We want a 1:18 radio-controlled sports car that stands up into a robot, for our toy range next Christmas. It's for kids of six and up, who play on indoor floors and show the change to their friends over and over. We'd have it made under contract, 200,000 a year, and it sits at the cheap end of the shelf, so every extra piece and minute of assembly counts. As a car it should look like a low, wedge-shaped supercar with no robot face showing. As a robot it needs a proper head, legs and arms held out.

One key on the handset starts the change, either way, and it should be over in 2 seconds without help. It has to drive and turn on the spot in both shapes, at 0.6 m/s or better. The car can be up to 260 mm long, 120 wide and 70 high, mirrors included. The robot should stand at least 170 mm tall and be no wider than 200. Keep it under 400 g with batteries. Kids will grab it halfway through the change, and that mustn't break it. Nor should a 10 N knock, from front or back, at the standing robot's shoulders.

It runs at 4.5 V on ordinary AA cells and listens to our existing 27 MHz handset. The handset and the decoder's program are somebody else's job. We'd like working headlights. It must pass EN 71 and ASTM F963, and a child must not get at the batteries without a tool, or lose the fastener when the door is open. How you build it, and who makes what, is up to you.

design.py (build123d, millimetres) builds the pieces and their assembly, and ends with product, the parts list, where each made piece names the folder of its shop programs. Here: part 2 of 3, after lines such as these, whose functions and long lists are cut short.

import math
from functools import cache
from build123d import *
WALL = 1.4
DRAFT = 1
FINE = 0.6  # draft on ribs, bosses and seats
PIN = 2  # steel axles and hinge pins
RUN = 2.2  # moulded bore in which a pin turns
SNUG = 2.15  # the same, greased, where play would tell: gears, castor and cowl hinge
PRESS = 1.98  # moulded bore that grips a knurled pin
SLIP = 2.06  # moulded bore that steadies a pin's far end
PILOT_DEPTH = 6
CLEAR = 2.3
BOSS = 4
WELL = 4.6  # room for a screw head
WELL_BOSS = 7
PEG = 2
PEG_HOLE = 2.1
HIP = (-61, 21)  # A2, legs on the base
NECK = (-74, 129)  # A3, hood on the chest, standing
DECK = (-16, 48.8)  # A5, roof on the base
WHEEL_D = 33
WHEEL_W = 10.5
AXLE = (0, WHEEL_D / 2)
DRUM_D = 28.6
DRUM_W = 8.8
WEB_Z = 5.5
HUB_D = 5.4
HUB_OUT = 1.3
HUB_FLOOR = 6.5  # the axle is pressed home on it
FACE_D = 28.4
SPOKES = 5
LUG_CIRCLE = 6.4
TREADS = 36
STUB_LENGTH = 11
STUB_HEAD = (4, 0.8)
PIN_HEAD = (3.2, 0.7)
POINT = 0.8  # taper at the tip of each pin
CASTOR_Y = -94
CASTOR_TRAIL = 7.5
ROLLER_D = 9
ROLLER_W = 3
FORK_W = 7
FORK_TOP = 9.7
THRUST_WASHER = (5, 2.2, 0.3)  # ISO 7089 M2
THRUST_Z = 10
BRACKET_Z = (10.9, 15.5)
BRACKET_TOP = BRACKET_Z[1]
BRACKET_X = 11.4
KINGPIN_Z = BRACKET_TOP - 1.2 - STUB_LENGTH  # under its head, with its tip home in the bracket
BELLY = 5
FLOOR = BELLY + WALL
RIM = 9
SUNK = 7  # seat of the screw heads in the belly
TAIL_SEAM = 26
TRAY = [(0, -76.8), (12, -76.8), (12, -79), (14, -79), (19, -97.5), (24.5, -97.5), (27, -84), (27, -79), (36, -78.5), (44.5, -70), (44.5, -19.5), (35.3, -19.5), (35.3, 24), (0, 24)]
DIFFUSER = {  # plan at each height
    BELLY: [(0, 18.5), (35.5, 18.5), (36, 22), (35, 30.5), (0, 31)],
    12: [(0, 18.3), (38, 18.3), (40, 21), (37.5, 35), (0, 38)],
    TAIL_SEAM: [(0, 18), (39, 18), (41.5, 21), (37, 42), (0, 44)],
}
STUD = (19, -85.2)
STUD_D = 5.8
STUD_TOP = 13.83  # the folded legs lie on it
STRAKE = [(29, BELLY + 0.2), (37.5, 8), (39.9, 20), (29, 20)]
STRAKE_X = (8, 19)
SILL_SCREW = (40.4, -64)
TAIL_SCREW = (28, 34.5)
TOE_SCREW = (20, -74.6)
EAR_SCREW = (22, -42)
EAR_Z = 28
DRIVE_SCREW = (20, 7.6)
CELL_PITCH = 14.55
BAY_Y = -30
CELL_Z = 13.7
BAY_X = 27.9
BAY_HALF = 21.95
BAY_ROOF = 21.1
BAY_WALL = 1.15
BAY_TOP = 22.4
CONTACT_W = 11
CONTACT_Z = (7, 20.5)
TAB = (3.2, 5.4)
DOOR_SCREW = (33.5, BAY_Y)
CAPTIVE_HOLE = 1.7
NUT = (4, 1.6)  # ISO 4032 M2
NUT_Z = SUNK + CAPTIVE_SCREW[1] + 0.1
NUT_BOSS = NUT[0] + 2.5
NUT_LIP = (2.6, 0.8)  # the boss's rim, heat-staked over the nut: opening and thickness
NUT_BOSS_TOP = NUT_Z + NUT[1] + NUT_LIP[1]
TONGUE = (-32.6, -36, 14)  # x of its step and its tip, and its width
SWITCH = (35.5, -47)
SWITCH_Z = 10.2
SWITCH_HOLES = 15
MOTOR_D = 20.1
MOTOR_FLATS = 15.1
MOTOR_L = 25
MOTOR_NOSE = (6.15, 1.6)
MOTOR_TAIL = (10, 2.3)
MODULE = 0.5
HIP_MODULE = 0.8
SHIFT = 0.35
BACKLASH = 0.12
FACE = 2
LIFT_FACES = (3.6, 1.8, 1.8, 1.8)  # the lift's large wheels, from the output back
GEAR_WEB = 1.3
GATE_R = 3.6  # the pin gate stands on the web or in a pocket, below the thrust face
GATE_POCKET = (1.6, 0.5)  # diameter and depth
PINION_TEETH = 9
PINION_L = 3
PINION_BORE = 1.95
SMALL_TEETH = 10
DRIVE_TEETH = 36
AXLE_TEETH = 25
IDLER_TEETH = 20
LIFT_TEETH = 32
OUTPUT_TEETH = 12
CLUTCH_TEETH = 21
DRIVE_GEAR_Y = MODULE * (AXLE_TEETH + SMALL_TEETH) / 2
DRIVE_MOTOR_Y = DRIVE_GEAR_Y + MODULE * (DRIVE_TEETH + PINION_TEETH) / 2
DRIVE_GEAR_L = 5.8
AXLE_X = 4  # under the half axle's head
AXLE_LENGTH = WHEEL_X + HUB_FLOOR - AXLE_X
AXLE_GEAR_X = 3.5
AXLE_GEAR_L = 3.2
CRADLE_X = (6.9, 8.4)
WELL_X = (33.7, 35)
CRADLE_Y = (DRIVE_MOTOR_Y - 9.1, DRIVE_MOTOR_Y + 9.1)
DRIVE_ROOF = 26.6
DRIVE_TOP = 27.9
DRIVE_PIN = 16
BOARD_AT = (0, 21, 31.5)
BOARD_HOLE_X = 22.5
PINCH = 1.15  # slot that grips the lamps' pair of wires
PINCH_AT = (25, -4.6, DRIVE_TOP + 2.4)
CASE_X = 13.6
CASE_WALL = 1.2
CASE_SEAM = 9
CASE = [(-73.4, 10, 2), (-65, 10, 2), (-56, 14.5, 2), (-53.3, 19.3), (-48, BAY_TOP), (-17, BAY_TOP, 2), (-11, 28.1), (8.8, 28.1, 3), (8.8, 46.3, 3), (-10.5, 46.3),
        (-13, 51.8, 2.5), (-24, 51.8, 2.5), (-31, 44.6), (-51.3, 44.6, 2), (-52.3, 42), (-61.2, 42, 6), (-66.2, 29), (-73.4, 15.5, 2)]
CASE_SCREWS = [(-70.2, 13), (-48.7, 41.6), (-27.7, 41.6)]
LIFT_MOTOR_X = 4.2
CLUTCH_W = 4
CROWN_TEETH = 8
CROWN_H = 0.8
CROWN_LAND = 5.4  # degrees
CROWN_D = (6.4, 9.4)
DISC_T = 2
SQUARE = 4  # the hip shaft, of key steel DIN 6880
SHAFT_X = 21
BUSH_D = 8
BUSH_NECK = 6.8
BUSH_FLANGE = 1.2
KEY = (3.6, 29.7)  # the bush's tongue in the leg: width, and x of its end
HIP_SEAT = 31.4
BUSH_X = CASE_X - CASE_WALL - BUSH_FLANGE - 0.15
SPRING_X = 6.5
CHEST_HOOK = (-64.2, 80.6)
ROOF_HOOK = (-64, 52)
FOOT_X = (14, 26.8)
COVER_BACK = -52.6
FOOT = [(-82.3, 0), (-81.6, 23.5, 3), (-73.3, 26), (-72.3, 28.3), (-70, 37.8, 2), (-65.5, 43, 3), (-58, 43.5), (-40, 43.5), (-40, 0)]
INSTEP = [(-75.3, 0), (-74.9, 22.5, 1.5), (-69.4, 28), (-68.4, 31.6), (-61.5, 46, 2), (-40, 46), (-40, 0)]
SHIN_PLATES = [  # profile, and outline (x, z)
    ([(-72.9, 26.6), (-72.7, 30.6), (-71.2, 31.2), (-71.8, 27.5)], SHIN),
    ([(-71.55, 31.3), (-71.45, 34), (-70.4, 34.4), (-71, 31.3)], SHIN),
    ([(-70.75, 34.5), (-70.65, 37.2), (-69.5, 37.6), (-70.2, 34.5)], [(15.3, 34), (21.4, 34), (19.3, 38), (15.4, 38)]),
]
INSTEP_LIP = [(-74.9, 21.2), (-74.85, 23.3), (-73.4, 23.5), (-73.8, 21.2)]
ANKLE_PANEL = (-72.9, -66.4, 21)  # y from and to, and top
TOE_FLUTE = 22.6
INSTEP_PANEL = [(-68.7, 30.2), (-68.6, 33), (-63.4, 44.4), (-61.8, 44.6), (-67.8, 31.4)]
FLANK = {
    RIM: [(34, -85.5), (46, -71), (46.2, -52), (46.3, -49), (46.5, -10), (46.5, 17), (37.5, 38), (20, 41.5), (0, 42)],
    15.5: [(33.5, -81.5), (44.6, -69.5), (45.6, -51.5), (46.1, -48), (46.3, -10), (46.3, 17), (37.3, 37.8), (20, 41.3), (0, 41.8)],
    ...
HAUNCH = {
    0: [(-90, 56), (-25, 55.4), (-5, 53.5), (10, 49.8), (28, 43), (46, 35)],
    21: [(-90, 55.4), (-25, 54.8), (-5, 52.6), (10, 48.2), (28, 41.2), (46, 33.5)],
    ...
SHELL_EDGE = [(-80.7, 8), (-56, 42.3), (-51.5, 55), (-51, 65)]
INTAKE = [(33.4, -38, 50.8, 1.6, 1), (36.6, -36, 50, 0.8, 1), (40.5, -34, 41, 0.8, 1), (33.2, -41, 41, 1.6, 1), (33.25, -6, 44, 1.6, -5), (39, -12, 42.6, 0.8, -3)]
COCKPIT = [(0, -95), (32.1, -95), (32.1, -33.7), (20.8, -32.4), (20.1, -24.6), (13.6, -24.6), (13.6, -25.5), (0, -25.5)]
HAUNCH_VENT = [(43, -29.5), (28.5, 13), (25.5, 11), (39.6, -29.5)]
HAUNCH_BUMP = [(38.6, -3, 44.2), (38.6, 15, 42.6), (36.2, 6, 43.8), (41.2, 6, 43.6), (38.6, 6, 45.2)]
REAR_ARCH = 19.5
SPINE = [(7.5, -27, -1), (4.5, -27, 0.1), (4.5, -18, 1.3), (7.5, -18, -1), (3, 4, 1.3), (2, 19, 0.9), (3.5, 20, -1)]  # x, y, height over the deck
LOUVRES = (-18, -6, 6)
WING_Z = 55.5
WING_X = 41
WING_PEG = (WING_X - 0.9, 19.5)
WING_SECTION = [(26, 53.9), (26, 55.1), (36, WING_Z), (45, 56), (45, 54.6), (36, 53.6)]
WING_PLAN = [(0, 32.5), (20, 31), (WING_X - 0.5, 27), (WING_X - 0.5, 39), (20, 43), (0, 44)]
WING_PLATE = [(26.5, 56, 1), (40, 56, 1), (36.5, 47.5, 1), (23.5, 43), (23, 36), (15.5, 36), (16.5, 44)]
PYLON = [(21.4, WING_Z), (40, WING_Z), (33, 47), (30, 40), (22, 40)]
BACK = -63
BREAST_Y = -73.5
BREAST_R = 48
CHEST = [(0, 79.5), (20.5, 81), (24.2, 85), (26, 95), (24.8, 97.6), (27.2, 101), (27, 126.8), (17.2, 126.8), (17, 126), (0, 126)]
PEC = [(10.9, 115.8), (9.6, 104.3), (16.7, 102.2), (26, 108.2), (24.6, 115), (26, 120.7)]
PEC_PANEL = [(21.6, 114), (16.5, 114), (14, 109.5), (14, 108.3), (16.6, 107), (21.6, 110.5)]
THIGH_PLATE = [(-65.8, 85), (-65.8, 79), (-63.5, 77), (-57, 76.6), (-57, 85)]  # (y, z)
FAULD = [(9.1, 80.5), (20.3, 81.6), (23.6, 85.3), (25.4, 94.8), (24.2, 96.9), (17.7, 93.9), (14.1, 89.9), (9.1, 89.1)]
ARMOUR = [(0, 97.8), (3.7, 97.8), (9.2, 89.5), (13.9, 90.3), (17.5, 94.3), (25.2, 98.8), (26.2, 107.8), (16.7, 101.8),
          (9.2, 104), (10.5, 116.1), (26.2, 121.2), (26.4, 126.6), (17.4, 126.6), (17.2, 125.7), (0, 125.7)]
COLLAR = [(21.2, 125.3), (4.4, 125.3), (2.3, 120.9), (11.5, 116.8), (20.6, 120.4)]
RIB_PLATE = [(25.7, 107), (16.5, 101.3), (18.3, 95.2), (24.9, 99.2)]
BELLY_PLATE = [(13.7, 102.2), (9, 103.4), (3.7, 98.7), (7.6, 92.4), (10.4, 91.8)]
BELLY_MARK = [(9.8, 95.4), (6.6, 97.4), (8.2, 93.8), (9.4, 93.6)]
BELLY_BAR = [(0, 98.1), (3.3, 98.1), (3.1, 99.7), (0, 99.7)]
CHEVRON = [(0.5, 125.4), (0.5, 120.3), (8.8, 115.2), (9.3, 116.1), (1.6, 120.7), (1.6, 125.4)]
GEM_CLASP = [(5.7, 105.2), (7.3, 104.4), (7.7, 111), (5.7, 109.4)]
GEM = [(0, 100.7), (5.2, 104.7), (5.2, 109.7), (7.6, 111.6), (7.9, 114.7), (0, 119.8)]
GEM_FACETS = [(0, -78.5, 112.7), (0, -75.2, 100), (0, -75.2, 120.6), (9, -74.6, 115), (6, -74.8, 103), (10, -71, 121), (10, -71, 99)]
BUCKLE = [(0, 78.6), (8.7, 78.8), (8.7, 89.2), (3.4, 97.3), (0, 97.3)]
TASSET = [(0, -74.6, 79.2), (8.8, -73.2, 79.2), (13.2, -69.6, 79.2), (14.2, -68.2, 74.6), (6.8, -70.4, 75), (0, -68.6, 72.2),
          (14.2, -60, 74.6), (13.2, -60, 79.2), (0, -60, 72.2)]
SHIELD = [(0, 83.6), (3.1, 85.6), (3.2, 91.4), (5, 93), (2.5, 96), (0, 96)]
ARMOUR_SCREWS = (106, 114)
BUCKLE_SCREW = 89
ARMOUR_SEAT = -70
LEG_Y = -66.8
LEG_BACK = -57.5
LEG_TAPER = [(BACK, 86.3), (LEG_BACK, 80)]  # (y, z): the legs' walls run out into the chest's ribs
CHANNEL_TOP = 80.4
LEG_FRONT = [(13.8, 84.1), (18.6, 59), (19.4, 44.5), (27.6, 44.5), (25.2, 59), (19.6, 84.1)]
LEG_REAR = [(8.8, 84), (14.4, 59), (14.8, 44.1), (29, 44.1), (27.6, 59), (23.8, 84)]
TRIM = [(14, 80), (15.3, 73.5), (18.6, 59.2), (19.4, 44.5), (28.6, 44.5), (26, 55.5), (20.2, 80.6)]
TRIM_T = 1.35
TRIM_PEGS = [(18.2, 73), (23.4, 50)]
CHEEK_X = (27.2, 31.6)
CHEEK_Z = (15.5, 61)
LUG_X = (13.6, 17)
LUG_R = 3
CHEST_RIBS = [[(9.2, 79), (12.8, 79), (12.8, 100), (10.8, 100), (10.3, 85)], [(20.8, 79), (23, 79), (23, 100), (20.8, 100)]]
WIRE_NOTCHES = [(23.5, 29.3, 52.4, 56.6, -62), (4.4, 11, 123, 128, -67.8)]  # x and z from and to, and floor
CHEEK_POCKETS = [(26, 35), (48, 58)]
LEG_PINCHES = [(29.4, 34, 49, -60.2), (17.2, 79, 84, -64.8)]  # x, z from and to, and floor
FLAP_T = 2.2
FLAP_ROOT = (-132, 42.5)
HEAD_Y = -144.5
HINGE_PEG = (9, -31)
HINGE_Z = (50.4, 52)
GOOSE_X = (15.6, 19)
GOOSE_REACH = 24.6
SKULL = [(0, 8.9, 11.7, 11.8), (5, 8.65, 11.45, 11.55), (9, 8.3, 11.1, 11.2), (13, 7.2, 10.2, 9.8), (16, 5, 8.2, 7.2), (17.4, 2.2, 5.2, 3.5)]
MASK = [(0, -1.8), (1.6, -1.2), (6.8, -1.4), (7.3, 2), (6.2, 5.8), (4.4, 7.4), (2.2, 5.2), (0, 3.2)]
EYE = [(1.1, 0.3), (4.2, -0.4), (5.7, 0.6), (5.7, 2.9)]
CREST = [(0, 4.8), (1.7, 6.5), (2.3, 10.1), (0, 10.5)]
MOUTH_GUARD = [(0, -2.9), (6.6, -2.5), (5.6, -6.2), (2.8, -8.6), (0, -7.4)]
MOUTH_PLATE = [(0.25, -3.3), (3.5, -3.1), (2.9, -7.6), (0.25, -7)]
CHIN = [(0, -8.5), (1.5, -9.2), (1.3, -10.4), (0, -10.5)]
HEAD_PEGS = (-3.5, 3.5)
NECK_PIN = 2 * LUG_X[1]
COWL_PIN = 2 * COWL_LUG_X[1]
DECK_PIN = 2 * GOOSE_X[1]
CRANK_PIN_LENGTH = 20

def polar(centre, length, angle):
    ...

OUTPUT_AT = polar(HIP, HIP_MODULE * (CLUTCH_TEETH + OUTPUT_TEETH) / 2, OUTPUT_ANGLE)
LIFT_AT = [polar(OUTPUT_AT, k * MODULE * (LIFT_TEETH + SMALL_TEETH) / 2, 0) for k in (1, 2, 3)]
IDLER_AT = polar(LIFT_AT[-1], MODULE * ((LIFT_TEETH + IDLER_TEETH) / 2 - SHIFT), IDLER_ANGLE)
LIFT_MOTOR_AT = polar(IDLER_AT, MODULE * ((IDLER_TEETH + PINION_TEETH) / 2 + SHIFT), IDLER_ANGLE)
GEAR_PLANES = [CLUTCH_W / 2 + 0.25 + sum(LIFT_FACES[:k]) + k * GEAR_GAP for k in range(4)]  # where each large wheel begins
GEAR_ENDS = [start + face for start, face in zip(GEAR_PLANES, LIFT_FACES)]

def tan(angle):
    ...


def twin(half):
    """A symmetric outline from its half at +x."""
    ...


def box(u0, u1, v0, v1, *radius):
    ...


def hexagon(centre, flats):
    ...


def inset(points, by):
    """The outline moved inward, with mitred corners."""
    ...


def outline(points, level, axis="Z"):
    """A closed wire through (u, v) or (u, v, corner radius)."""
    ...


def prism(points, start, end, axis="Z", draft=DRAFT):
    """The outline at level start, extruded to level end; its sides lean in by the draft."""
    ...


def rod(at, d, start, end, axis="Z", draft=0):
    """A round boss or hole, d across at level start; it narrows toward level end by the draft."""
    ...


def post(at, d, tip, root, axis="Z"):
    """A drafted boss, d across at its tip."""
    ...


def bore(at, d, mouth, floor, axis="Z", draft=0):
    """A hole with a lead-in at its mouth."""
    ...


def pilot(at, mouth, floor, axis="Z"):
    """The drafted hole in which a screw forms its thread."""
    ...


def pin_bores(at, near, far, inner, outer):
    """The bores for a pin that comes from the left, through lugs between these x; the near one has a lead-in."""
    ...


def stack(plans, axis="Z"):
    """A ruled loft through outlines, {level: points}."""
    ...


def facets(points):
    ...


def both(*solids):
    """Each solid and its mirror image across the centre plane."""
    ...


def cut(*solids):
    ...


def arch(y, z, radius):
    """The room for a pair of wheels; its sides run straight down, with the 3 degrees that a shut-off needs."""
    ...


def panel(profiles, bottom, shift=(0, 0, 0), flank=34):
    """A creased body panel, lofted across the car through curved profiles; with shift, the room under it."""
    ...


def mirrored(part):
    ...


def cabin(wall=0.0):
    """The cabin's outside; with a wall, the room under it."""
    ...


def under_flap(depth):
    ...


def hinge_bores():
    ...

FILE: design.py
def make_roof_hinge():
    y, z = DECK
    low, near, far = z - GOOSE_REACH, y - 11.8, y - 17
    goose = [(y + 2.7, z + 2.7, 2.6), (y + 2.7, z - 2.2, 2), (y + 1.3, z - 5), (y + 0.9, low, 5), (far + 0.5, low, 10.5), (far, HINGE_Z[1]),
             (near, HINGE_Z[1]), (near + 0.4, low + 5, 4.5), (y - 3.4, low + 5, 2.5), (y - 2.9, z + 2.7, 2.6)]
    with BuildPart() as hinge:
        add(both(prism(goose, *GOOSE_X, "X", 0) & prism(box(GOOSE_X[0], GOOSE_X[1], -40, -5), z + 3.3, low - 1, draft=FINE)))
        add(prism(twin([(0, far - 1.5), (12, far - 1.5), (GOOSE_X[1] - 0.2, far + 0.3), (GOOSE_X[1] - 0.2, near - 0.2), (0, near - 0.2)]), HINGE_Z[1], HINGE_Z[0]))
        add(both(rod(HINGE_PEG, PEG, HINGE_Z[1], HINGE_Z[1] + 2.6)))
        # rib for the tension spring, cemented to the roof along its top
        tail = [(far + 4, HINGE_Z[0]), (far - 1, HINGE_Z[0] - 3), (ROOF_HOOK[0] - 2.2, ROOF_HOOK[1] - 2.3, 2), (ROOF_HOOK[0] - 2.1, ROOF_HOOK[1] + 2.3, 2),
                (ROOF_HOOK[0] + 3, ROOF_HOOK[1] + 2.4), (ROOF_HOOK[0] + 4, 60), (far - 4, 60), (far - 1, HINGE_Z[1] - 0.1), (far + 4, HINGE_Z[1] - 0.1)]
        add(prism(tail, 0, 10, "X", 0) & prism(box(SPRING_X - 0.9, SPRING_X + 0.9, -70, -28), 47, 61, draft=FINE) & cabin(1.52))
        cut(*hinge_bores())
    return hinge.part


def skull(wall=0.0):
    wires = []
    for depth, half, chin, crown in SKULL:
        rise = (depth / SKULL[-1][0]) ** 2
        half, chin, crown = half - wall * (1 - rise / 2), chin - wall, crown - wall
        side = [(0.55 * half, 0.85 * chin), (0.95 * half, 0.25 * chin), (0.9 * half, -0.45 * crown), (0.5 * half, -0.88 * crown)]
        points = [Vector(x, HEAD_Y + y, FLAP_ROOT[1] - depth + wall * (rise + (depth == 0))) for x, y in twin([(0, chin), *side, (0, -crown)])]
        wires.append(Wire([Edge.make_spline(points + points[:1], tangents=[(0.6 * half, 0, 0)] * 2, parameters=list(range(len(points) + 1)), scale=False)]))
    return Solid.make_loft(wires)


def make_head():
    def relief(points):
        return prism([(x, HEAD_Y - up) for x, up in points], FLAP_ROOT[1] - 9.5, FLAP_ROOT[1] - 19.5, draft=1.5)

    with BuildPart() as head:
        add(skull())
        add((relief(twin(MASK)) & skull(-1.1)) - both(prism([(x, HEAD_Y - up) for x, up in EYE], FLAP_ROOT[1] - 9, FLAP_ROOT[1] - 20, draft=-1.5)))
        add([relief(twin(points)) & skull(-proud) for points, proud in ((CREST, 1.4), (MOUTH_GUARD, 0.5), (CHIN, 1.3))])
        add(both(relief(MOUTH_PLATE) & skull(-0.9)))
        cut(skull(1.3))
        add([post((0, HEAD_Y + dy), 4.2, 35, 24) & skull(0.6) for dy in HEAD_PEGS])
        cut(*(bore((0, HEAD_Y + dy), PEG_HOLE, 35, 29, draft=FINE) for dy in HEAD_PEGS))
        add(under_flap(FLAP_T + 0.02), mode=Mode.INTERSECT)
    return head.part


# ---- legs and chest ----
def breast(proud=0.0):
    """What lies behind the chest's curved front, or behind a face that stands proud of it."""
    return rod((0, BREAST_Y + BREAST_R - proud), 2 * BREAST_R, 60, 135)


def breast_y(x):
    return BREAST_Y + BREAST_R - math.sqrt(BREAST_R**2 - x**2)


def plate(points, proud, bevel=0.7, sunk=1.0):
    """A flat armour plate with a bevelled edge, lying on the chest's curve."""
    xs = [x for x, z in points]
    middle = (min(xs) + max(xs)) / 2
    slope = middle / math.sqrt(BREAST_R**2 - middle**2)
    ring = lambda rows, lift: Wire.make_polygon([(x, breast_y(middle) + (x - middle) * slope - lift, z) for x, z in rows])
    return Solid.make_loft([ring(points, -sunk), ring(inset(points, 0.06), proud - 0.6), ring(inset(points, bevel), proud)], ruled=True)


def square(play):
    """A hole for the hip shaft."""
    half = (SQUARE + play) / 2
    return box(-half, half, -half, half)


def leg_bores():
    return both(rod(HIP, CLEAR, KEY[1] + 0.05, 60, "X") + rod(HIP, WELL, HIP_SEAT, 60, "X")) + pin_bores(NECK, PRESS, SLIP, *LUG_X)


def key_outline(play, low, high):
    """The bush's tongue and its groove in the leg, from the hip's axis: a wedge that narrows upward."""
    return twin([(KEY[0] / 2 + play - v * tan(DRAFT), v) for v in (low, high)])


def key_grooves():
    mouth = CHEEK_Z[0] - HIP[1] + 0.3
    groove = [(KEY[0] / 2 + 0.8, -30), (KEY[0] / 2 + 0.5, mouth), *key_outline(0.02, mouth + 1, BUSH_NECK / 2 + 0.1)[:2]]
    return both(prism([(HIP[0] + u, HIP[1] + v) for u, v in twin(groove)], CHEEK_X[0] - 1, 32, "X", 0) & prism(box(25, KEY[1] + 0.02, -70, -50), HIP[1] + 4, -10, draft=-FINE))


def hook_bore():
    return rod((SPRING_X, CHEST_HOOK[0] - 1.2), 1.8, CHEST_HOOK[1] + 1.5, -10)


def make_leg_frame():
    chest = twin(CHEST)
    taper = prism(LEG_TAPER + [(-50, LEG_TAPER[-1][1]), (-50, 110), (BACK, 110)], 0, 40, "X", 0)
    with BuildPart() as frame:
        add(prism(chest, BACK, -80, "Y") & breast())
        add(both(plate(PEC, 2.4, sunk=1.6), plate(FAULD, 1.4, sunk=1.6)))
        add(both(facets([(25.5, -67.3, 114.5), (26.2, -67.3, 120.5), (30.6, -65, 118.6), (30.7, -63.6, 118.6), (25, -63.6, 113.6), (28.6, -63.6, 114), (25, -63.6, 121.4)])))
        cut(*both(plate([(12.6, 83.6), (18.8, 85.8), (21.6, 90.6), (20.4, 92.4), (16.6, 88.2), (12.4, 86.4)], 3, 0.1, sunk=-1.1), plate(PEC_PANEL, 4, 0.1, sunk=-2.1)))
        # legs: channels that open toward the back
        leg = stack({LEG_Y: LEG_FRONT, LEG_BACK: LEG_REAR}, "Y")
        add(both(leg - taper, (leg.moved(Pos(0.5, 0, 0)) & prism(THIGH_PLATE, 19, 30, "X", 0)) - taper))
        cheek = [(CHEEK_X[0], CHEEK_Z[0]), (CHEEK_X[1], CHEEK_Z[0]), (CHEEK_X[1], CHEEK_Z[1], 3.5), (25.6, CHEEK_Z[1]), (25.6, 44.2), (CHEEK_X[0], 44.2)]
        profile = [(LEG_Y + 0.2, CHEEK_Z[0] + 0.3, 4.5), (LEG_BACK + 0.4, CHEEK_Z[0] + 0.3, 4), (LEG_BACK + 0.4, 63), (LEG_Y + 0.2, 63)]
        add(both(prism(cheek, LEG_BACK + 0.5, -68, "Y", FINE) & prism(profile, 20, 35, "X", 0)))
        cut(prism(inset(chest, WALL - 0.1), LEG_BACK + 0.01, -80, "Y") & breast(-WALL))
        cut(*both(stack({LEG_Y + WALL: inset(LEG_FRONT, 1.1), LEG_BACK + 0.5: inset(LEG_REAR, 1.2)}, "Y") & prism(box(0, 40, 30, CHANNEL_TOP), LEG_BACK + 1, -70, "Y", FINE)))
        cut(*both(*(prism(box(CHEEK_X[0] + 1.3, CHEEK_X[1] - 1.3, *span), LEG_BACK + 0.6, LEG_Y + 1.8, "Y", FINE) for span in CHEEK_POCKETS)))
        within = prism(inset(chest, (BACK - LEG_BACK) * tan(DRAFT)), LEG_BACK, -80, "Y") & breast(-0.7)
        add(both(*((prism(rib, LEG_BACK, -75, "Y", -FINE) - taper) & within for rib in CHEST_RIBS)))
        # way of the lamps' wires, with two slots that grip them
        cut(*(prism(box(*notch), LEG_BACK + 1, y, "Y", FINE) for *notch, y in WIRE_NOTCHES))
        cut(*(prism(box(x - PINCH / 2, x + PINCH / 2, *span), y, LEG_BACK + 1, "Y", -FINE) for x, *span, y in LEG_PINCHES))
        # lugs for the hood hinge A3
        lug = prism([(NECK[0] - LUG_R, NECK[1] + LUG_R, 2.8), (NECK[0] + LUG_R, NECK[1] + LUG_R, 2.8), (-68, 126.1), (BACK, 126),
                     (-66, 125.6), (-71, 125.8), (NECK[0] - LUG_R, 126.1, 1)], *LUG_X, "X", 0)
        add(both(lug & prism(box(LUG_X[0] - 0.06, LUG_X[1] + 0.06, 120, 135), BACK, -78, "Y", FINE)))
        # wells for the armour's bosses, and holes for the trims' pegs
        wells = [(0, z) for z in (*ARMOUR_SCREWS, BUCKLE_SCREW)]
        add([post(at, 7, ARMOUR_SEAT + WALL, BREAST_Y + 0.8, "Y") for at in wells])
        cut(*(s for at in wells for s in (post(at, BOSS + 0.3, ARMOUR_SEAT, -75, "Y"), rod(at, CLEAR, -75, -65, "Y"))))
        cut(*both(*(rod(at, PEG_HOLE, LEG_Y - 1, LEG_Y + 2, "Y") for at in TRIM_PEGS)), *leg_bores(), *key_grooves(), hook_bore())
    return frame.part


def make_chest_armour():
    with BuildPart() as armour:
        add(prism(twin(ARMOUR), -63, -80, "Y", 0) & breast(1.1))
        add(both(plate(COLLAR, 1.9), plate(RIB_PLATE, 1.9, 0.5), plate(BELLY_PLATE, 2)))
        add(prism(twin(GEM), -72, -79, "Y") & facets(twin(GEM_FACETS)))
        add([plate(twin(BELLY_BAR), 1.8, 0.3), *both(plate(CHEVRON, 1.7, 0.15), plate(GEM_CLASP, 1.9, 0.3))])
        cut(*both(plate(BELLY_MARK, 3, 0.1, sunk=-1.7)))
        add(both(*(plate([(x - 0.7, z + 1.6), (x - 0.7, z - 1.6), (x + 0.7, z - 0.8), (x + 0.7, z + 2.4)], 2.4, 0.3) for x, z in ((23, 101.6), (20.6, 100)))))
        cut(breast(0.03))
        add([post((0, z), BOSS, ARMOUR_SEAT, BREAST_Y - 0.3, "Y") for z in ARMOUR_SCREWS])
        cut(*(pilot((0, z), ARMOUR_SEAT, ARMOUR_SEAT - 5.2, "Y") for z in ARMOUR_SCREWS))
    return armour.part


def make_waist_armour():
    tasset = lambda back: facets([(x, y + back, z) for x, y, z in twin(TASSET)])
    with BuildPart() as waist:
        add((prism(twin(BUCKLE), -70, -80, "Y", 0) & breast(1.5)) - breast(0.03))
        add([plate(twin(SHIELD), 2.6, 0.9, sunk=-0.6), plate(box(-1.1, 1.1, 87.5, 94.6), 3, 0.6, sunk=-2)])
        add(tasset(0) - tasset(1.8).moved(Pos(0, 0, 0.02)) - prism(box(-20, 20, 70, 85), -66.9, -55, "Y", 0))
        cut(prism(box(-0.5, 0.5, 78, 83), BREAST_Y - 1.2, -78, "Y", 0))
        add(post((0, BUCKLE_SCREW), BOSS, ARMOUR_SEAT, BREAST_Y - 0.3, "Y"))
        cut(pilot((0, BUCKLE_SCREW), ARMOUR_SEAT, ARMOUR_SEAT - 5.2, "Y"))
    return waist.part


def make_left_trim():
    front = LEG_Y - TRIM_T
    with BuildPart() as trim:
        add(prism(TRIM, LEG_Y, front, "Y", 5))
        add([prism(points, front + 0.1, front - 0.4, "Y", 20) for points in (box(21.7, 25, 47.8, 56.9), [(15.4, 75.7), (18.8, 75.9), (18.3, 79), (15, 78.8)])])
        cut(prism([(14.6, 73.6), (19, 72.1), (21.6, 61.9), (18, 58.8)], front - 0.1, front + 0.3, "Y", 20))
        add([rod(at, PEG, LEG_Y, LEG_Y + 2, "Y") for at in TRIM_PEGS])
    return trim.part


def make_right_trim():
    return mirrored(make_left_trim())


# ---- base ----
def bay(grow, bottom):
    """The battery bay's room; grown by a wall, its outside. Its front corner is round, to clear the clutch gear."""
    top = BAY_TOP if grow else BAY_ROOF
    front, rear, lean = BAY_Y - BAY_HALF - grow, BAY_Y + BAY_HALF + grow, (top - BELLY) * tan(FINE)
    side = prism([(front, bottom), (rear, bottom), (rear - lean, top, 2 + grow), (front + lean, top, CELL_PITCH / 2 + grow)], -35, 35, "X", 0)
    return side & prism(box(-BAY_X - 0.16 - grow, BAY_X + 0.16 + grow, -60, 0), bottom, top + 1, draft=FINE)


def door_outline(play):
    x, y = BAY_X + 1 + play, BAY_HALF + 0.6 + play
    ear, half = DOOR_SCREW[0] + WELL_BOSS / 2 + 0.2 + play, WELL_BOSS / 2 + 0.2 + play
    side = [(-x, -y, 1), (x, -y, 1), (x, -half), (ear, -half, half - 0.3), (ear, half, half - 0.3), (x, half), (x, y, 1), (-x, y, 1)]
    return [(u, BAY_Y + v, *radius) for u, v, *radius in side]


def tongue(start, end, low, high, play=0.0):
    """A stretch of the battery door's tongue, or of its room, between these x and z."""
    return prism(box(end, start, BAY_Y - TONGUE[2] / 2 - play, BAY_Y + TONGUE[2] / 2 + play), low, high, draft=0)


def cell_y(k):
    return BAY_Y + (k - 1) * CELL_PITCH

def drive_walls(root, start):
    """The walls that hold motors, gear pin and axles; chassis and cover have the same, and meet at the axles' height."""
    front, rear = CRADLE_Y
    walls = [box(*CRADLE_X, start, rear), box(*WELL_X, -6.5, rear), box(CRADLE_X[0], 9.5, 6, front + 1.2), box(CRADLE_X[1] - 1, WELL_X[1], front, front + 1.3)]
    across = [box(-WELL_X[1], WELL_X[1], rear - 1.3, rear), box(-0.7, 0.7, 5, 12.5)]
    anvil = AXLE_X - STUB_HEAD[1]  # the half axles' heads bear on this rib while the wheels are pressed on
    across.append(box(-anvil, anvil, -3.6, -0.75))
    rib = lambda points: prism(inset(points, 0.1), AXLE[1], root, draft=-FINE)
    return [*both(*map(rib, walls)), *map(rib, across)]


def drive_seats():
    return [*both(rod(AXLE, RUN, AXLE_X, 36, "X")), rod((DRIVE_GEAR_Y, AXLE[1]), PIN + 0.04, -DRIVE_PIN / 2 - 0.15, DRIVE_PIN / 2 + 0.15, "X"),
            rod((DRIVE_MOTOR_Y, AXLE[1]), MOTOR_NOSE[0] + 0.1, -30, 30, "X"), *both(rod((DRIVE_MOTOR_Y, AXLE[1]), MOTOR_TAIL[0] + 0.1, 30, 36, "X"))]


def ledge_pockets():
    return both(prism(box(20.2, 23.4, 6.1, 7.9), -120, -96.3, "Y", 0))


def nut_pocket(top):
    return prism(hexagon(DOOR_SCREW, NUT[0] - 0.05), NUT_Z, top, draft=0)


def stud(d, foot, top):
    """A round-topped post on a front ledge."""
    post_ = rod(STUD, d, foot, top, draft=3)
    return post_.fillet(0.3 * d, post_.edges().sort_by(Axis.Z)[-1:])


def make_chassis():
    tray = twin(TRAY)
    tub = {z: twin(half) for z, half in DIFFUSER.items()}
    with BuildPart() as chassis:
        add([prism(tray, RIM, BELLY), stack(tub)])
        add(both(*(prism(STRAKE, x - 1, x + 1, "X", 0) & prism(box(x - 0.8, x + 0.8, 25, 45), 20, BELLY) for x in STRAKE_X)))
        cut(prism(inset(twin([*TRAY[:3], *TRAY[8:]]), WALL), RIM + 0.01, FLOOR))
        cut(stack({z + (WALL if z == BELLY else 0.3): inset(points, WALL) for z, points in tub.items()}))
        cut(*(prism(box(-x, x, 10, y), TAIL_SEAM + 1, z, draft=FINE) for x, y, z in ((WELL_X[0] + 0.7, 23, FLOOR), (WELL_X[1] + 1.3, 23.5, AXLE[1]))))
        add(both(prism(box(WELL_X[1] - 0.3, WELL_X[1] + 0.4, 18, 18.8), BELLY, AXLE[1] - 1, draft=0)))
        # front ledges with their studs, and the castor bracket
        cut(*both(prism([(17, -81), (20.3, -92.5), (24, -92.5), (25.4, -81)], BELLY, RIM - WALL)), *ledge_pockets())
        gusset = [(STUD[1] - 2, RIM - 0.3), (STUD[1] - 2, RIM + 2.4), (STUD[1] - 7, RIM + 0.2), (STUD[1] - 7, RIM - 0.3)]
        add(both(stud(STUD_D, RIM - 0.5, STUD_TOP), prism(gusset, STUD[0] + 0.1, STUD[0] + 1.1, "X", 0)))
        cut(*both(stud(STUD_D - 2.6, BELLY, STUD_TOP - WALL)))
        add(prism(twin([(0, -97.5), (3.4, -97.5, 3), (4.2, -88.5), (BRACKET_X, -88, 1), (BRACKET_X, -75.6), (0, -75.6)]), *BRACKET_Z))
        foot = prism([(-75.4, BELLY), (-79.5, BELLY), (-86, BRACKET_Z[0] + 0.3), (-75.5, BRACKET_Z[0] + 0.3)], -15, 15, "X", 0)
        add(foot & prism(box(-BRACKET_X - 0.8, BRACKET_X + 0.8, -90, -70), BELLY, BRACKET_TOP))
        add([rod((0, CASTOR_Y), 5.6, BRACKET_Z[0] + 0.2, THRUST_Z + THRUST_WASHER[2], draft=DRAFT), rod((0, CASTOR_Y), 4.4, BRACKET_TOP, BRACKET_TOP + 0.5, draft=20)])
        cut(prism(box(-10.1, 10.1, -86.6, -77.6), BELLY - 0.1, BRACKET_TOP - WALL))
        cut(bore((0, CASTOR_Y), PRESS, THRUST_Z + THRUST_WASHER[2], KINGPIN_Z + STUB_LENGTH))
        # battery bay with the door's recess and the contacts' slots
        add([bay(BAY_WALL, BELLY + 0.5), prism(door_outline(1.2), FLOOR - 0.5, FLOOR + 1.2)])
        add([post(DOOR_SCREW, WELL_BOSS + 2.6, SUNK + 2 * WALL, FLOOR - 0.5), post(DOOR_SCREW, NUT_BOSS, NUT_BOSS_TOP, SUNK)])
        cut(bay(0, BELLY), prism(door_outline(0.2), BELLY - 0.1, FLOOR), post(DOOR_SCREW, WELL_BOSS + 0.3, SUNK + WALL, 0), bore(DOOR_SCREW, CLEAR, SUNK + WALL, NUT_Z + 1))
        cut(nut_pocket(NUT_Z + NUT[1]), rod(DOOR_SCREW, NUT_LIP[0], NUT_Z + NUT[1], NUT_BOSS_TOP))
        cut(tongue(-BAY_X - 1, TONGUE[0] - 0.8, BELLY - 0.1, FLOOR, 0.3), tongue(-BAY_X - 1.4, TONGUE[0], BELLY, RIM, 0.3))
        for side, edges in ((1, (cell_y(0) - 5.5, cell_y(1) + 5.5, cell_y(2) - 5.5, cell_y(2) + 5.5)), (-1, (cell_y(0) - 5.5, cell_y(0) + 5.5, cell_y(1) - 5.5, cell_y(2) + 5.5))):
            for y, way in zip(edges, (1, -1, 1, -1)):
                hook = [(BAY_X + 0.5, y - way * 0.15), (BAY_X - 0.55, y - way * 0.15), (BAY_X - 0.55, y + way * 0.7),
                        (BAY_X - 1.45, y + way * 0.7), (BAY_X - 1.45, y - way * 2.3), (BAY_X + 0.5, y - way * 2.3)]
                add(prism([(side * u, v) for u, v in hook], CONTACT_Z[0], BAY_TOP, draft=-FINE) & bay(0.5, BELLY))
            y = cell_y(1 + side)
            cut(prism(box(side * (BAY_X - 0.9), side * (BAY_X + 0.1), y - TAB[0] / 2 - 0.2, y + TAB[0] / 2 + 0.2), 19, 25, draft=0))
        # wheel drive cradle, hip saddles, screw bosses and switch seat
        add([*drive_walls(FLOOR - 0.1, BAY_Y + BAY_HALF + 0.4), *both(prism(box(23.4, 24.8, HIP[0] - 5.6, HIP[0] + 5.6), HIP[1], FLOOR - 0.1, draft=-FINE))])
        cut(*drive_seats(), rod(HIP, BUSH_NECK + 0.25, -26, 26, "X"))
        add(both(post(DRIVE_SCREW, BOSS, DRIVE_ROOF, FLOOR - 0.1), post(EAR_SCREW, BOSS, EAR_Z, BAY_TOP - 0.5), post(TAIL_SCREW, WELL_BOSS, TAIL_SEAM, 7) & stack(tub)))
        add(both(*(post(at, WELL_BOSS, SUNK + WALL, FLOOR - 0.5) for at in (SILL_SCREW, TOE_SCREW))))
        cut(*both(*(post(at, WELL, SUNK, 0) for at in (SILL_SCREW, TOE_SCREW))))
        cut(*both(pilot(DRIVE_SCREW, DRIVE_ROOF, DRIVE_ROOF - PILOT_DEPTH), pilot(EAR_SCREW, EAR_Z, BAY_TOP), post(TAIL_SCREW, WELL, TAIL_SEAM - WALL, 0)))
        cut(*both(*(rod(at, CLEAR, 0, z) for at, z in ((TAIL_SCREW, TAIL_SEAM + 1), (SILL_SCREW, RIM), (TOE_SCREW, RIM)))))
        for y in (SWITCH[1] - SWITCH_HOLES / 2, SWITCH[1] + SWITCH_HOLES / 2):
            add(post((SWITCH[0], y), BOSS, SWITCH_Z, FLOOR - 0.1))
            cut(pilot((SWITCH[0], y), SWITCH_Z, 0))
        cut(prism(box(SWITCH[0] - 1.8, SWITCH[0] + 1.8, SWITCH[1] - 3.3, SWITCH[1] + 3.3), 0, RIM, draft=0))
    return chassis.part


def make_battery_door():
    """A stepped tongue hooks over the chassis's floor. The screw is wound through a tight hole once, and then stays in the door by its neck."""
    with BuildPart() as door:
        add(prism(door_outline(0), BELLY, FLOOR))
        add([tongue(-BAY_X, TONGUE[0], BELLY, FLOOR), tongue(TONGUE[0] + WALL, TONGUE[0], FLOOR, FLOOR + WALL), tongue(TONGUE[0], TONGUE[1], FLOOR + 0.05, FLOOR + WALL)])
        add(post(DOOR_SCREW, WELL_BOSS, SUNK + WALL, FLOOR - 0.1))
        cut(post(DOOR_SCREW, WELL, SUNK, 0), bore(DOOR_SCREW, CAPTIVE_HOLE, SUNK, RIM))
        cut(*(prism(box(-8, 8, BAY_Y + y, BAY_Y + y + 1.2), BELLY - 0.1, BELLY + 0.3, draft=0) for y in (-4.2, -1.8, 0.6, 3)))
    return door.part


def make_drive_cover():
    x, y, z = LIFT_MOTOR_X - MOTOR_L, *LIFT_MOTOR_AT
    holes = (BOARD_HOLE_X, BOARD_AT[1])
    with BuildPart() as cover:
        add([prism(box(-WELL_X[1] - 0.05, WELL_X[1] + 0.05, -6.6, CRADLE_Y[1] + 0.05), DRIVE_ROOF, DRIVE_TOP), *drive_walls(DRIVE_ROOF + 0.1, -6.5)])
        add(both(post(holes, BOSS + 0.4, BOARD_AT[2], DRIVE_TOP - 0.1)))
        add(both(prism(box(WELL_X[0], WELL_X[1] - 0.05, -6.5, 27), DRIVE_TOP - 0.1, AXLE[1] + REAR_ARCH, draft=FINE)))  # backs of the wheel wells
        # fin that keeps the lift motor in its pocket
        add(prism([(x - 0.15, y + 5.3), (x - 0.15, y + 8.2), (x - 4, y + 8.2), (x - 4, y + 6.9), (x - 1.5, y + 6.9), (x - 1.5, y + 5.3)], DRIVE_TOP - 0.1, z + 3, draft=FINE))
        # fork that grips the lamps' wires
        u, v, w = PINCH_AT
        add(prism(box(u - 2.4, u + 2.4, v - 0.7, v + 0.7), DRIVE_TOP - 0.1, w + 2, draft=FINE) - prism(box(u - PINCH / 2, u + PINCH / 2, v - 1, v + 1), w - 0.8, w + 3, draft=-FINE))
        cut(*drive_seats(), *both(rod((DRIVE_SCREW[0], DRIVE_SCREW[1]), CLEAR, 20, 30), pilot(holes, BOARD_AT[2], DRIVE_ROOF - 1)))
        cut(*both(prism(box(29, 32.8, DRIVE_MOTOR_Y - 7, DRIVE_MOTOR_Y + 7, 1), DRIVE_ROOF - 0.01, DRIVE_TOP + 1, draft=0)))
    return cover.part


def make_foot_cover():
    inner, outer = FOOT_X
    plan = [(inner - 0.5, -82.2, 2.5), (outer, -82.2, 3.5), (outer, -30), (inner - 0.5, -30)]
    side = lambda profile, wall: prism(inset(profile, wall), -30, 30, "X", 0)
    foot = lambda wall: side(FOOT, wall) & prism(inset(plan, wall), 0, 50, draft=FINE)
    instep = lambda wall: side(INSTEP, wall) & prism(box(-inner - 0.6 + wall, inner + 0.6 - wall, -90, -30), 0, 50, draft=FINE)
    with BuildPart() as cover:
        add([*both(foot(0)), instep(0)])
        # shin plates, the instep's panel and lip, and the ankles' panels rise flush from below
        add(both(*(prism(profile, 10, 30, "X", 0) & prism(front, -80, -60, "Y", 0) for profile, front in SHIN_PLATES)))
        add(prism(INSTEP_PANEL, -15, 15, "X", 0) & prism(box(-11.4, 11.4, -80, -50), 30, 46, draft=4))
        add([prism(INSTEP_LIP, -inner, inner, "X", 0), *both(prism(box(outer - 1, outer + 0.2, *ANKLE_PANEL[:2]), 0, ANKLE_PANEL[2], draft=FINE))])
        cut(*both(prism(box(TOE_FLUTE - 0.3, TOE_FLUTE + 0.3, -83, -81.65), 11.5, 23, draft=-FINE)))
        add(both(prism(box(inner + 1, outer - 1.6, LEG_BACK + 0.01, LEG_BACK + 1.5), 43, 46.5, draft=FINE)))  # stops behind the standing legs
        cut(*both(foot(1.3)), instep(1.3), side(FOOT, 1.35) & side(INSTEP, 1.35) & prism(box(-inner - 2, inner + 2, -90, -30), 0, 50, draft=0))
        # it is open below, ends at the battery bay, and straddles the hip bushes
        cut(prism(box(-40, 40, -90, -30), 0, RIM, draft=0))
        cut(prism([(COVER_BACK, 50), (COVER_BACK + 0.3, 22.6), (HIP[0] + 4, 22.6), (HIP[0] + 3.9, HIP[1] + 4, 2),
                   (HIP[0] - 4, HIP[1] + 4, 3.9), (HIP[0] - 4.4, 0), (-30, 0), (-30, 50)], -30, 30, "X", 0))
        add(both(post(TOE_SCREW, BOSS, SUNK + WALL, 30) & side(FOOT, 0.6)))
        cut(*both(pilot(TOE_SCREW, SUNK + WALL, SUNK + WALL + PILOT_DEPTH)))
    return cover.part


@cache
def rear_body(wall=0.0):
    """The rear shell's outside; with a wall, the room under it."""
    flank = stack({z - wall * (1 if z < 20 else 0): inset(twin(half), wall) for z, half in FLANK.items()})
    return flank & panel(HAUNCH, 0, (wall, 0, 1.1 * wall))


def deck_z(y):
    """Height of the deck's middle."""
    rows = HAUNCH[0]
    return next(a[1] + (b[1] - a[1]) * (y - a[0]) / (b[0] - a[0]) for a, b in zip(rows, rows[1:]) if y <= b[0])


def make_rear_shell():
    intake = lambda wall: facets([(x - inward * wall, y + rearward * wall, z - wall) for x, y, z, inward, rearward in INTAKE])
    with BuildPart() as shell:
        add(rear_body())
        cut(*(vent - rear_body(0.35) for vent in both(prism(HAUNCH_VENT, 38, 60, draft=0))))
        add(both(intake(0), facets(HAUNCH_BUMP)))
        # spine, fin and louvres of the engine deck
        add(facets([(side * x, y, deck_z(y) + dz) for side in (1, -1) for x, y, dz in SPINE]))
        add(prism([(-17, 53), (-16, WING_Z), (20.5, WING_Z), (20.9, 44)], -1, 1, "X", 0) & prism(box(-0.8, 0.8, -20, 30), 43, 57))
        for y in LOUVRES:
            add(both(facets([(x, y + dy, deck_z(y + dy) - x / 14 + dz) for x, lead in ((8, 7), (18, 0)) for dy, dz in ((lead, -0.3), (lead + 8, 1.3), (lead + 8.6, -0.6), (lead, -0.7))])))
        cut(rear_body(WALL), *both(intake(WALL)))
        cut(prism(SHELL_EDGE + [(-95, 65), (-95, 8)], -50, 50, "X", 0), prism(twin(COCKPIT), 0, 70, draft=-FINE))
        cut(arch(*AXLE, REAR_ARCH), prism(box(0, 50, 0, TAIL_SEAM + 0.1), -50, 50, "X", 0))
        # screw bosses, and sockets for the wing
        add([s & rear_body(0.6) for s in both(post(TAIL_SCREW, BOSS, TAIL_SEAM, 50), post(SILL_SCREW, BOSS, SUNK + WALL, 40))] + both(post(SILL_SCREW, BOSS, SUNK + WALL, RIM + 0.5)))
        cut(*both(pilot(TAIL_SCREW, TAIL_SEAM, TAIL_SEAM + PILOT_DEPTH), pilot(SILL_SCREW, SUNK + WALL, SUNK + WALL + PILOT_DEPTH), prism(wing_tab(0.05), 30, 50, draft=0)))
    return shell.part


def wing_tab(play):
    return box(WING_PEG[0] - 0.55 - play, WING_PEG[0] + 0.55 + play, WING_PEG[1] - 2 - play, WING_PEG[1] + 2 + play)


def make_wing():
    with BuildPart() as wing:
        blade = prism(WING_SECTION, -45, 45, "X", 0)
        add(blade & prism(twin(WING_PLAN), 50, 60, draft=0))
        plates = prism(WING_PLATE, WING_X - 2, WING_X + 1, "X", 0) & prism(box(WING_X - 1.8, WING_X, 10, 45), 56, 35, draft=FINE)
        pylon = prism(PYLON, -2, 2, "X", 0) & prism(box(-1.1, 1.1, 10, 45), 56, 35, draft=FINE)
        add([s - rear_body(-0.04) for s in (*both(plates), pylon)])
        add(both(prism(wing_tab(0), 43, 38.4, draft=0)))
    return wing.part


# ---- wheels and castor ----
def make_wheel():
    outer, inner = DRUM_D / 2, DRUM_D / 2 - 1.2
    lean = DRUM_W * tan(FINE)
    with BuildPart() as wheel:
        with BuildSketch(Plane.XZ):
            Polygon((PRESS / 2 + 0.3, -HUB_OUT), (HUB_D / 2 - 0.1, -HUB_OUT), (HUB_D / 2, WEB_Z), (inner - lean, WEB_Z), (inner, 0), (outer, 0),
                    (outer - lean, DRUM_W - 0.3), (outer - lean - 0.2, DRUM_W), (inner, DRUM_W), (inner, WEB_Z + 1.3), (2.2, WEB_Z + 1.3), (2, WHEEL_W - 2.05), (0, WHEEL_W - 2.05),
                    (0, HUB_FLOOR), (PRESS / 2, HUB_FLOOR), (PRESS / 2, 0.6 - HUB_OUT), align=None)
        revolve(axis=Axis.Z)
    return wheel.part


def make_wheel_face():
    seat, top = DRUM_D / 2 - 1.2 - 0.04, WHEEL_W + 0.1
    with BuildPart() as face:
        with BuildSketch(Plane.XZ):
            Polygon((0, top - 2), (4, top - 2.2), (seat - 1.1, top - 1.85), (seat - 1, WEB_Z + 1.5), (seat - 0.2, WEB_Z + 1.5), (seat, WEB_Z + 1.8),
                    (seat, DRUM_W), (FACE_D / 2, DRUM_W), (FACE_D / 2 - 0.1, top - 0.3), (FACE_D / 2 - 0.5, top),
                    (seat - 0.4, top), (seat - 1, top - 0.3), (4, top - 0.9), (2.2, top - 0.8), (1.8, top - 0.3), (0, top - 0.3), align=None)
        revolve(axis=Axis.Z)
        window = [(4.2, 0, 0.6), (11.3, -4.3, 0.8), (12, 0), (11.3, 4.3, 0.8)]
        slits = [[(*polar((0, 0), r, 180 / SPOKES + side * a), 0.4) for r, a in ((7.2, 4.5), (11.9, 2.9), (11.9, 9.6), (7.2, 11.8))] for side in (1, -1)]
        with BuildSketch(Plane.XY.offset(WEB_Z)):
            for k in range(SPOKES):
                add([Face(outline(points, 0)).rotate(Axis.Z, k * 360 / SPOKES) for points in (window, *slits)])
        extrude(amount=6, mode=Mode.SUBTRACT)
        with Locations((0, 0, top)), PolarLocations(LUG_CIRCLE / 2, SPOKES):
            Hole(0.6, 1.3)
    return face.part


def make_tyre():
    outer, inner = WHEEL_D / 2, 0.975 * DRUM_D / 2
    with BuildPart() as tyre:
        with BuildSketch(Plane.XZ) as section:
            Polygon((inner, 0), (outer, 0), (outer, WHEEL_W), (DRUM_D / 2, WHEEL_W), (DRUM_D / 2 - 0.05, DRUM_W), (inner, DRUM_W - 0.5), align=None)
            fillet(section.vertices().group_by(Axis.X)[-1], 0.9)
        revolve(axis=Axis.Z)
        # cross grooves run out at each shoulder, staggered about a centre rib
        for start, stagger in ((0, 0), (WHEEL_W / 2 + 0.6, 180 / TREADS)):
            with BuildSketch(Plane.XY.offset(start)):
                with PolarLocations(outer, TREADS, stagger):
                    Rectangle(0.9, 1)
            extrude(amount=WHEEL_W / 2 - 0.6, mode=Mode.SUBTRACT)
    return tyre.part


def fork_bores():
    return pin_bores((CASTOR_TRAIL, ROLLER_D / 2), PRESS, SLIP, 1, FORK_W / 2 - 0.05)


def make_castor_fork():
    z = ROLLER_D / 2
    profile = [(-3.1, FORK_TOP, 1), (CASTOR_TRAIL + 2.8, FORK_TOP, 3), (CASTOR_TRAIL + 2.6, z - 2.6, 2.6), (2, z - 2.6, 2), (-2.9, 2.8, 2)]
    with BuildPart() as fork:
        add(prism(profile, -5, 5, "X", 0) & prism(twin([(0, -3), (2.6, -3, 2.2), (FORK_W / 2, 3), (FORK_W / 2, 14), (0, 14)]), FORK_TOP, 0, draft=FINE))
        cut(prism(box(-ROLLER_W / 2 - 0.25, ROLLER_W / 2 + 0.25, CASTOR_TRAIL - z - 0.6, 16), FORK_TOP + 0.1, 0, draft=-FINE))
        add(rod((0, 0), 3.6, FORK_TOP - 0.1, THRUST_Z - 0.02))
        cut(bore((0, 0), SNUG, KINGPIN_Z + 0.15, THRUST_Z), post((0, 0), STUB_HEAD[0] + 0.3, KINGPIN_Z + 0.15, 0), *fork_bores())
        cut(prism(box(-ROLLER_W / 2 - 0.25, ROLLER_W / 2 + 0.25, 0, 4), KINGPIN_Z + 0.15, 0, draft=0))
    return fork.part


def make_castor_roller():
    with BuildPart() as roller:
        Cylinder(ROLLER_D / 2, ROLLER_W)
        fillet(roller.edges().filter_by(GeomType.CIRCLE), 1.2)
        Hole(RUN / 2)
    return roller.part


# ---- gears and clutch ----
def teeth(count, shift, module=MODULE):
    """An involute gear's outline, with round roots and a tooth on +x."""
    pitch = module * count / 2
    base, tip, root = pitch * math.cos(math.radians(20)), pitch + module * (1 + min(shift, 0.25)), pitch - module * (1.25 - shift)
    involute = lambda r: math.degrees(math.sqrt(max(r**2 / base**2 - 1, 0)) - math.acos(min(base / r, 1)))
    half = lambda r: math.degrees((module * (math.pi / 2 + 2 * shift * tan(20)) - BACKLASH * module / MODULE / 2) / (2 * pitch)) + involute(pitch) - involute(r)
    foot = root + 0.35 * module
    start = max(base, foot)
    edges = []
    for k in range(count):
        at = lambda r, side, turn=k: Vector(*polar((0, 0), r, turn * 360 / count + side * half(r)))
        for side in (-1, 1):
            edges.append(Edge.make_three_point_arc(at(start, side), at((start + tip) / 2, side), at(tip, side)))
            if start > foot:
                edges.append(Edge.make_line(at(foot, side), at(start, side)))
        edges += [Edge.make_line(at(tip, -1), at(tip, 1)), Edge.make_three_point_arc(at(foot, 1), at(root, 0, k + 0.5), at(foot, -1, k + 1))]
    return Face(Wire(edges))


def make_pinion():
    with BuildPart() as pinion:
        extrude(teeth(PINION_TEETH, SHIFT), PINION_L, dir=(0, 0, 1))
        cut(bore((0, 0), PINION_BORE, PINION_L, -1))
    return pinion.part


def compound(large, small, face, length, module=MODULE, shift=SHIFT):
    """A large wheel on z = 0 with its pinion above it."""
    with BuildPart() as gear:
        extrude(teeth(large, -SHIFT), face, dir=(0, 0, 1))
        extrude(teeth(small, shift, module), length, dir=(0, 0, 1))
        with BuildSketch():
            Circle(MODULE * large / 2 - 2)
            Circle(2.4, mode=Mode.SUBTRACT)
        extrude(amount=face - GEAR_WEB, mode=Mode.SUBTRACT)
        cut(bore((0, 0), SNUG, 0, length + 1))
    return gear.part


def make_drive_gear():
    return compound(DRIVE_TEETH, SMALL_TEETH, FACE, DRIVE_GEAR_L)


def make_lift_gear():
    return compound(LIFT_TEETH, SMALL_TEETH, LIFT_FACES[2], GEAR_ENDS[2] - GEAR_PLANES[1] + 0.1)


def make_long_gear():
    return compound(LIFT_TEETH, SMALL_TEETH, LIFT_FACES[1], GEAR_ENDS[1] - GEAR_PLANES[0] + 0.1)


def make_output_gear():
    return compound(LIFT_TEETH, OUTPUT_TEETH, LIFT_FACES[0], GEAR_ENDS[0] + CLUTCH_W / 2, HIP_MODULE, 0.2)


def make_axle_gear():
    with BuildPart() as gear:
        extrude(teeth(AXLE_TEETH, -SHIFT), FACE, dir=(0, 0, 1))
        add(rod((0, 0), 5, FACE, AXLE_GEAR_L, draft=2))
        cut(bore((0, 0), PRESS, AXLE_X - AXLE_GEAR_X, AXLE_GEAR_L + 1), rod((0, 0), STUB_HEAD[0] + 0.2, -1, AXLE_X - AXLE_GEAR_X))
        cut(rod((GATE_R, 0), GATE_POCKET[0], 0, GATE_POCKET[1], draft=10))
    return gear.part


def make_idler():
    with BuildPart() as idler:
        extrude(teeth(IDLER_TEETH, 0), LIFT_FACES[3], dir=(0, 0, 1))
        cut(bore((0, 0), SNUG, 0, LIFT_FACES[3] + 1))
    return idler.part


def crown(level, way, start):
    """Radial clutch teeth that stand on a face. Their flanks rise at 34 degrees. Flanks and shaft get silicone grease
    (friction 0.08): the discs begin to ride at 0.13 N m, and jump at 0.15."""
    pitch = 360 / CROWN_TEETH
    flank = [(pitch / 2 - CROWN_LAND / 2 - 0.6, 0), (CROWN_LAND / 2, CROWN_H - 0.05)]
    profile = lambda r: Wire.make_polygon([(r, r * tan(angle), level + way * height) for angle, height in twin(flank)])
    tooth = Solid.make_loft([profile(CROWN_D[0] / 2), profile(CROWN_D[1] / 2 - 0.3)], ruled=True)
    return [tooth.rotate(Axis.Z, start + k * pitch) for k in range(CROWN_TEETH)]


def make_clutch_gear():
    with BuildPart() as gear:
        extrude(teeth(CLUTCH_TEETH, -0.2, HIP_MODULE), CLUTCH_W / 2, both=True)
        for way in (1, -1):
            add(crown(way * CLUTCH_W / 2, way, 0))
            with BuildSketch(Plane.XY.offset(way * CLUTCH_W / 2)):
                Circle(6.3)
                Circle(4.9, mode=Mode.SUBTRACT)
            extrude(amount=-way * 1.2, mode=Mode.SUBTRACT)
        Hole(SQUARE / math.sqrt(2) + 0.1)
    return gear.part


def make_clutch_disc():
    with BuildPart() as disc:
        add([rod((0, 0), CROWN_D[1], 0, DISC_T), *crown(0, -1, 180 / CROWN_TEETH)])
        cut(prism(square(0.2), -0.1, DISC_T + 0.1, draft=0), prism(square(0.7), -0.01, 0.3, draft=45))
    return disc.part


def make_bush():
    """Pressed home on an end of the hip shaft, it holds a clutch spring, turns in the gearbox's wall, and drives a leg by its tongue."""
    floor, shoulder, end = SHAFT_X - BUSH_X, CHEEK_X[0] - 0.1 - BUSH_X, KEY[1] - BUSH_X
    with BuildPart() as bush:
        add([rod((0, 0), CROWN_D[1] - 0.2, 0, BUSH_FLANGE), rod((0, 0), BUSH_D + 0.05, BUSH_FLANGE, floor + WALL, draft=FINE)])
        neck = rod((0, 0), BUSH_NECK + 0.05, floor + WALL, end, draft=FINE)
        add([neck & rod((0, 0), BUSH_D, 0, shoulder), neck & prism(key_outline(0, -4, 4), 0, end, draft=0)])
        cut(prism(square(0.9), -0.05, 0.35, draft=45), prism(square(0.15), 0, floor - 4, draft=FINE), prism(square(-0.06), 0, floor, draft=0))
        cut(pilot((0, 0), end, floor + WALL))
    return bush.part


def case_ear(side):
    x, y = EAR_SCREW
    ear = [(CASE_X - 0.5, y - 4), (x + 2.6, y - 3.2), (x + 2.6, y - CLEAR / 2 - 0.05), (x - CLEAR / 2, y - CLEAR / 2 + 0.05, 1),
           (x - CLEAR / 2, y + CLEAR / 2 - 0.05, 1), (x + 2.6, y + CLEAR / 2 + 0.05), (x + 2.6, y + 3.2), (CASE_X - 0.5, y + 4)]
    solid = prism(ear, EAR_Z - 1, EAR_Z + 3, draft=0) & prism(box(y - 6, y + 6, EAR_Z - 0.09, EAR_Z + 1.69), CASE_X - 0.5, x + 3, "X", FINE)
    return solid if side > 0 else solid.mirror(Plane.YZ)


def motor_pocket(grow):
    y, z = LIFT_MOTOR_AT
    return box(y - MOTOR_D / 2 - grow, y + MOTOR_D / 2 + grow, z - MOTOR_FLATS / 2 - grow, z + MOTOR_FLATS / 2 + grow, 2.5 + grow)


def gear_seats():
    """Each gear pin's place, and the x between which its gear runs."""
    lifts = [(at, GEAR_PLANES[k] - 0.1, GEAR_ENDS[k + 1]) for k, at in enumerate(LIFT_AT)]
    return [(OUTPUT_AT, -CLUTCH_W / 2, GEAR_ENDS[0]), *lifts, (IDLER_AT, GEAR_PLANES[3], GEAR_ENDS[3])]


def pin_seat(at, mouth, floor):
    """A drafted blind hole that locates a gear pin's end."""
    return bore(at, PIN + 0.04 + 2 * abs(floor - mouth) * tan(FINE), mouth, floor, "X", FINE)


def make_lift_case():
    floor = -CASE_X + CASE_WALL
    with BuildPart() as case:
        add([prism(CASE, CASE_SEAM, -CASE_X, "X", FINE), case_ear(-1), post(DECK, 4.6, -GOOSE_X[0] + 0.2, -CASE_X + 0.1, "X")])
        room = prism(inset(CASE, 1.1), CASE_SEAM + 0.01, floor, "X", FINE)
        cut(room - prism(motor_pocket(1.3), LIFT_MOTOR_X + CASE_WALL, floor - 1, "X", -FINE))
        cut(prism(motor_pocket(0.08), LIFT_MOTOR_X, -CASE_X - 1, "X", -FINE), rod(LIFT_MOTOR_AT, MOTOR_NOSE[0] + 0.1, 0, 8, "X"))
        cut(post(HIP, 18.8, -CLUTCH_W / 2 - 0.6, CASE_SEAM + 1, "X"), bore(HIP, BUSH_D + 0.25, floor, -CASE_X - 1, "X"))
        for at, start, _ in gear_seats():
            add(post(at, BOSS, start - 0.15, floor - 0.1 if at != IDLER_AT else LIFT_MOTOR_X + 0.5, "X"))
            cut(pin_seat(at, start - 0.15, gear_pin(at)[0]))
        cut(*(rod(at, PIN, -CASE_X - 0.1, gear_pin(at)[0] - WALL, "X", FINE) for at in (OUTPUT_AT, *LIFT_AT)))
        add([post(at, BOSS, CASE_SEAM, floor - 0.1, "X") for at in CASE_SCREWS] + [post(DECK, 4.2, floor + 3, floor - 0.1, "X")])
        cut(*(rod(at, PIN, -CASE_X - 0.1, 0, "X", FINE) for at in CASE_SCREWS))
        cut(*(pilot(at, CASE_SEAM, CASE_SEAM - PILOT_DEPTH, "X") for at in CASE_SCREWS), bore(DECK, RUN + 0.08, -GOOSE_X[0] + 0.2, floor + 4, "X", FINE))
    return case.part


def gear_pin(at):
    """Where a gear pin begins, and its length."""
    length = 8 if at == IDLER_AT else 20 if at == OUTPUT_AT else 14
    return CASE_X - 0.3 - length, length


def make_lift_lid():
    roof = CASE_X - CASE_WALL
    with BuildPart() as lid:
        add([prism(CASE, CASE_SEAM, CASE_X, "X", FINE), case_ear(1), post(DECK, 4.6, GOOSE_X[0] - 0.2, CASE_X - 0.1, "X")])
        cut(prism(inset(CASE, 1.1), CASE_SEAM - 0.01, roof, "X", FINE))
        for at, _, end in gear_seats():
            if end + 0.5 < roof:
                add(post((at[0] - 0.4, at[1]), BOSS + 0.4, end + 0.15, roof + 0.1, "X"))
            add(post(at, BOSS + 0.4, CASE_X + 0.9, CASE_X - 0.1, "X"))
            cut(pin_seat(at, end + 0.15 if end + 0.5 < roof else roof, CASE_X - 0.2))
        add([post(at, BOSS + 0.2, CASE_SEAM, roof + 0.1, "X") for at in CASE_SCREWS])
        cut(*(rod(at, CLEAR + 0.1, CASE_SEAM - 1, CASE_X + 1, "X", FINE) for at in CASE_SCREWS))
        cut(bore(HIP, BUSH_D + 0.25, roof, CASE_X + 1, "X"), bore(DECK, RUN, GOOSE_X[0] - 0.2, CASE_SEAM, "X"))
    return lid.part

# ---- steel pieces ----
def pin_profile(length, head=None):
    """Half section of a pin that points down from z = 0."""
    r = PIN / 2
    top = [(r, 0), (head[0] / 2, 0), (head[0] / 2, head[1] - 0.2), (head[0] / 2 - 0.2, head[1]), (0, head[1])] if head else [(r, -0.3), (r - 0.2, 0), (0, 0)]
    return [(0, -length), (r - 0.35, -length), (r, POINT - length), *top]


def pin(length, head=None):
    with BuildPart() as part:
        with BuildSketch(Plane.XZ):
            Polygon(*pin_profile(length, head), align=None)
        revolve(axis=Axis.Z)
    return part.part


def make_half_axle():
    return pin(AXLE_LENGTH, STUB_HEAD)


def make_stub_axle():
    return pin(STUB_LENGTH, STUB_HEAD)


def make_neck_pin():
    return pin(NECK_PIN, PIN_HEAD)


def make_cowl_pin():
    return pin(COWL_PIN, PIN_HEAD)


def make_deck_pin():
    return pin(DECK_PIN, PIN_HEAD)


def make_crank_pin():
    return pin(CRANK_PIN_LENGTH, PIN_HEAD)


def make_roller_pin():
    return pin(FORK_W)


def make_hip_shaft():
    with BuildPart() as shaft:
        with BuildSketch():
            Rectangle(SQUARE, SQUARE)
        extrude(amount=SHAFT_X, both=True)
    return shaft.part


def contact_outline(cells):
    half, (low, high) = (CONTACT_W + (cells - 1) * CELL_PITCH) / 2, (z - CELL_Z for z in CONTACT_Z)
    tab = [(TAB[0] / 2, high, 0.3), (TAB[0] / 2, high + TAB[1], 0.6), (-TAB[0] / 2, high + TAB[1], 0.6), (-TAB[0] / 2, high, 0.3)] if cells == 1 else []
    return [(-half, low, 0.5), (half, low, 0.5), (half, high - 4, 0.5), (half - 3, high, 0.5), *tab, (3 - half, high, 0.5), (-half, high - 4, 0.5)]
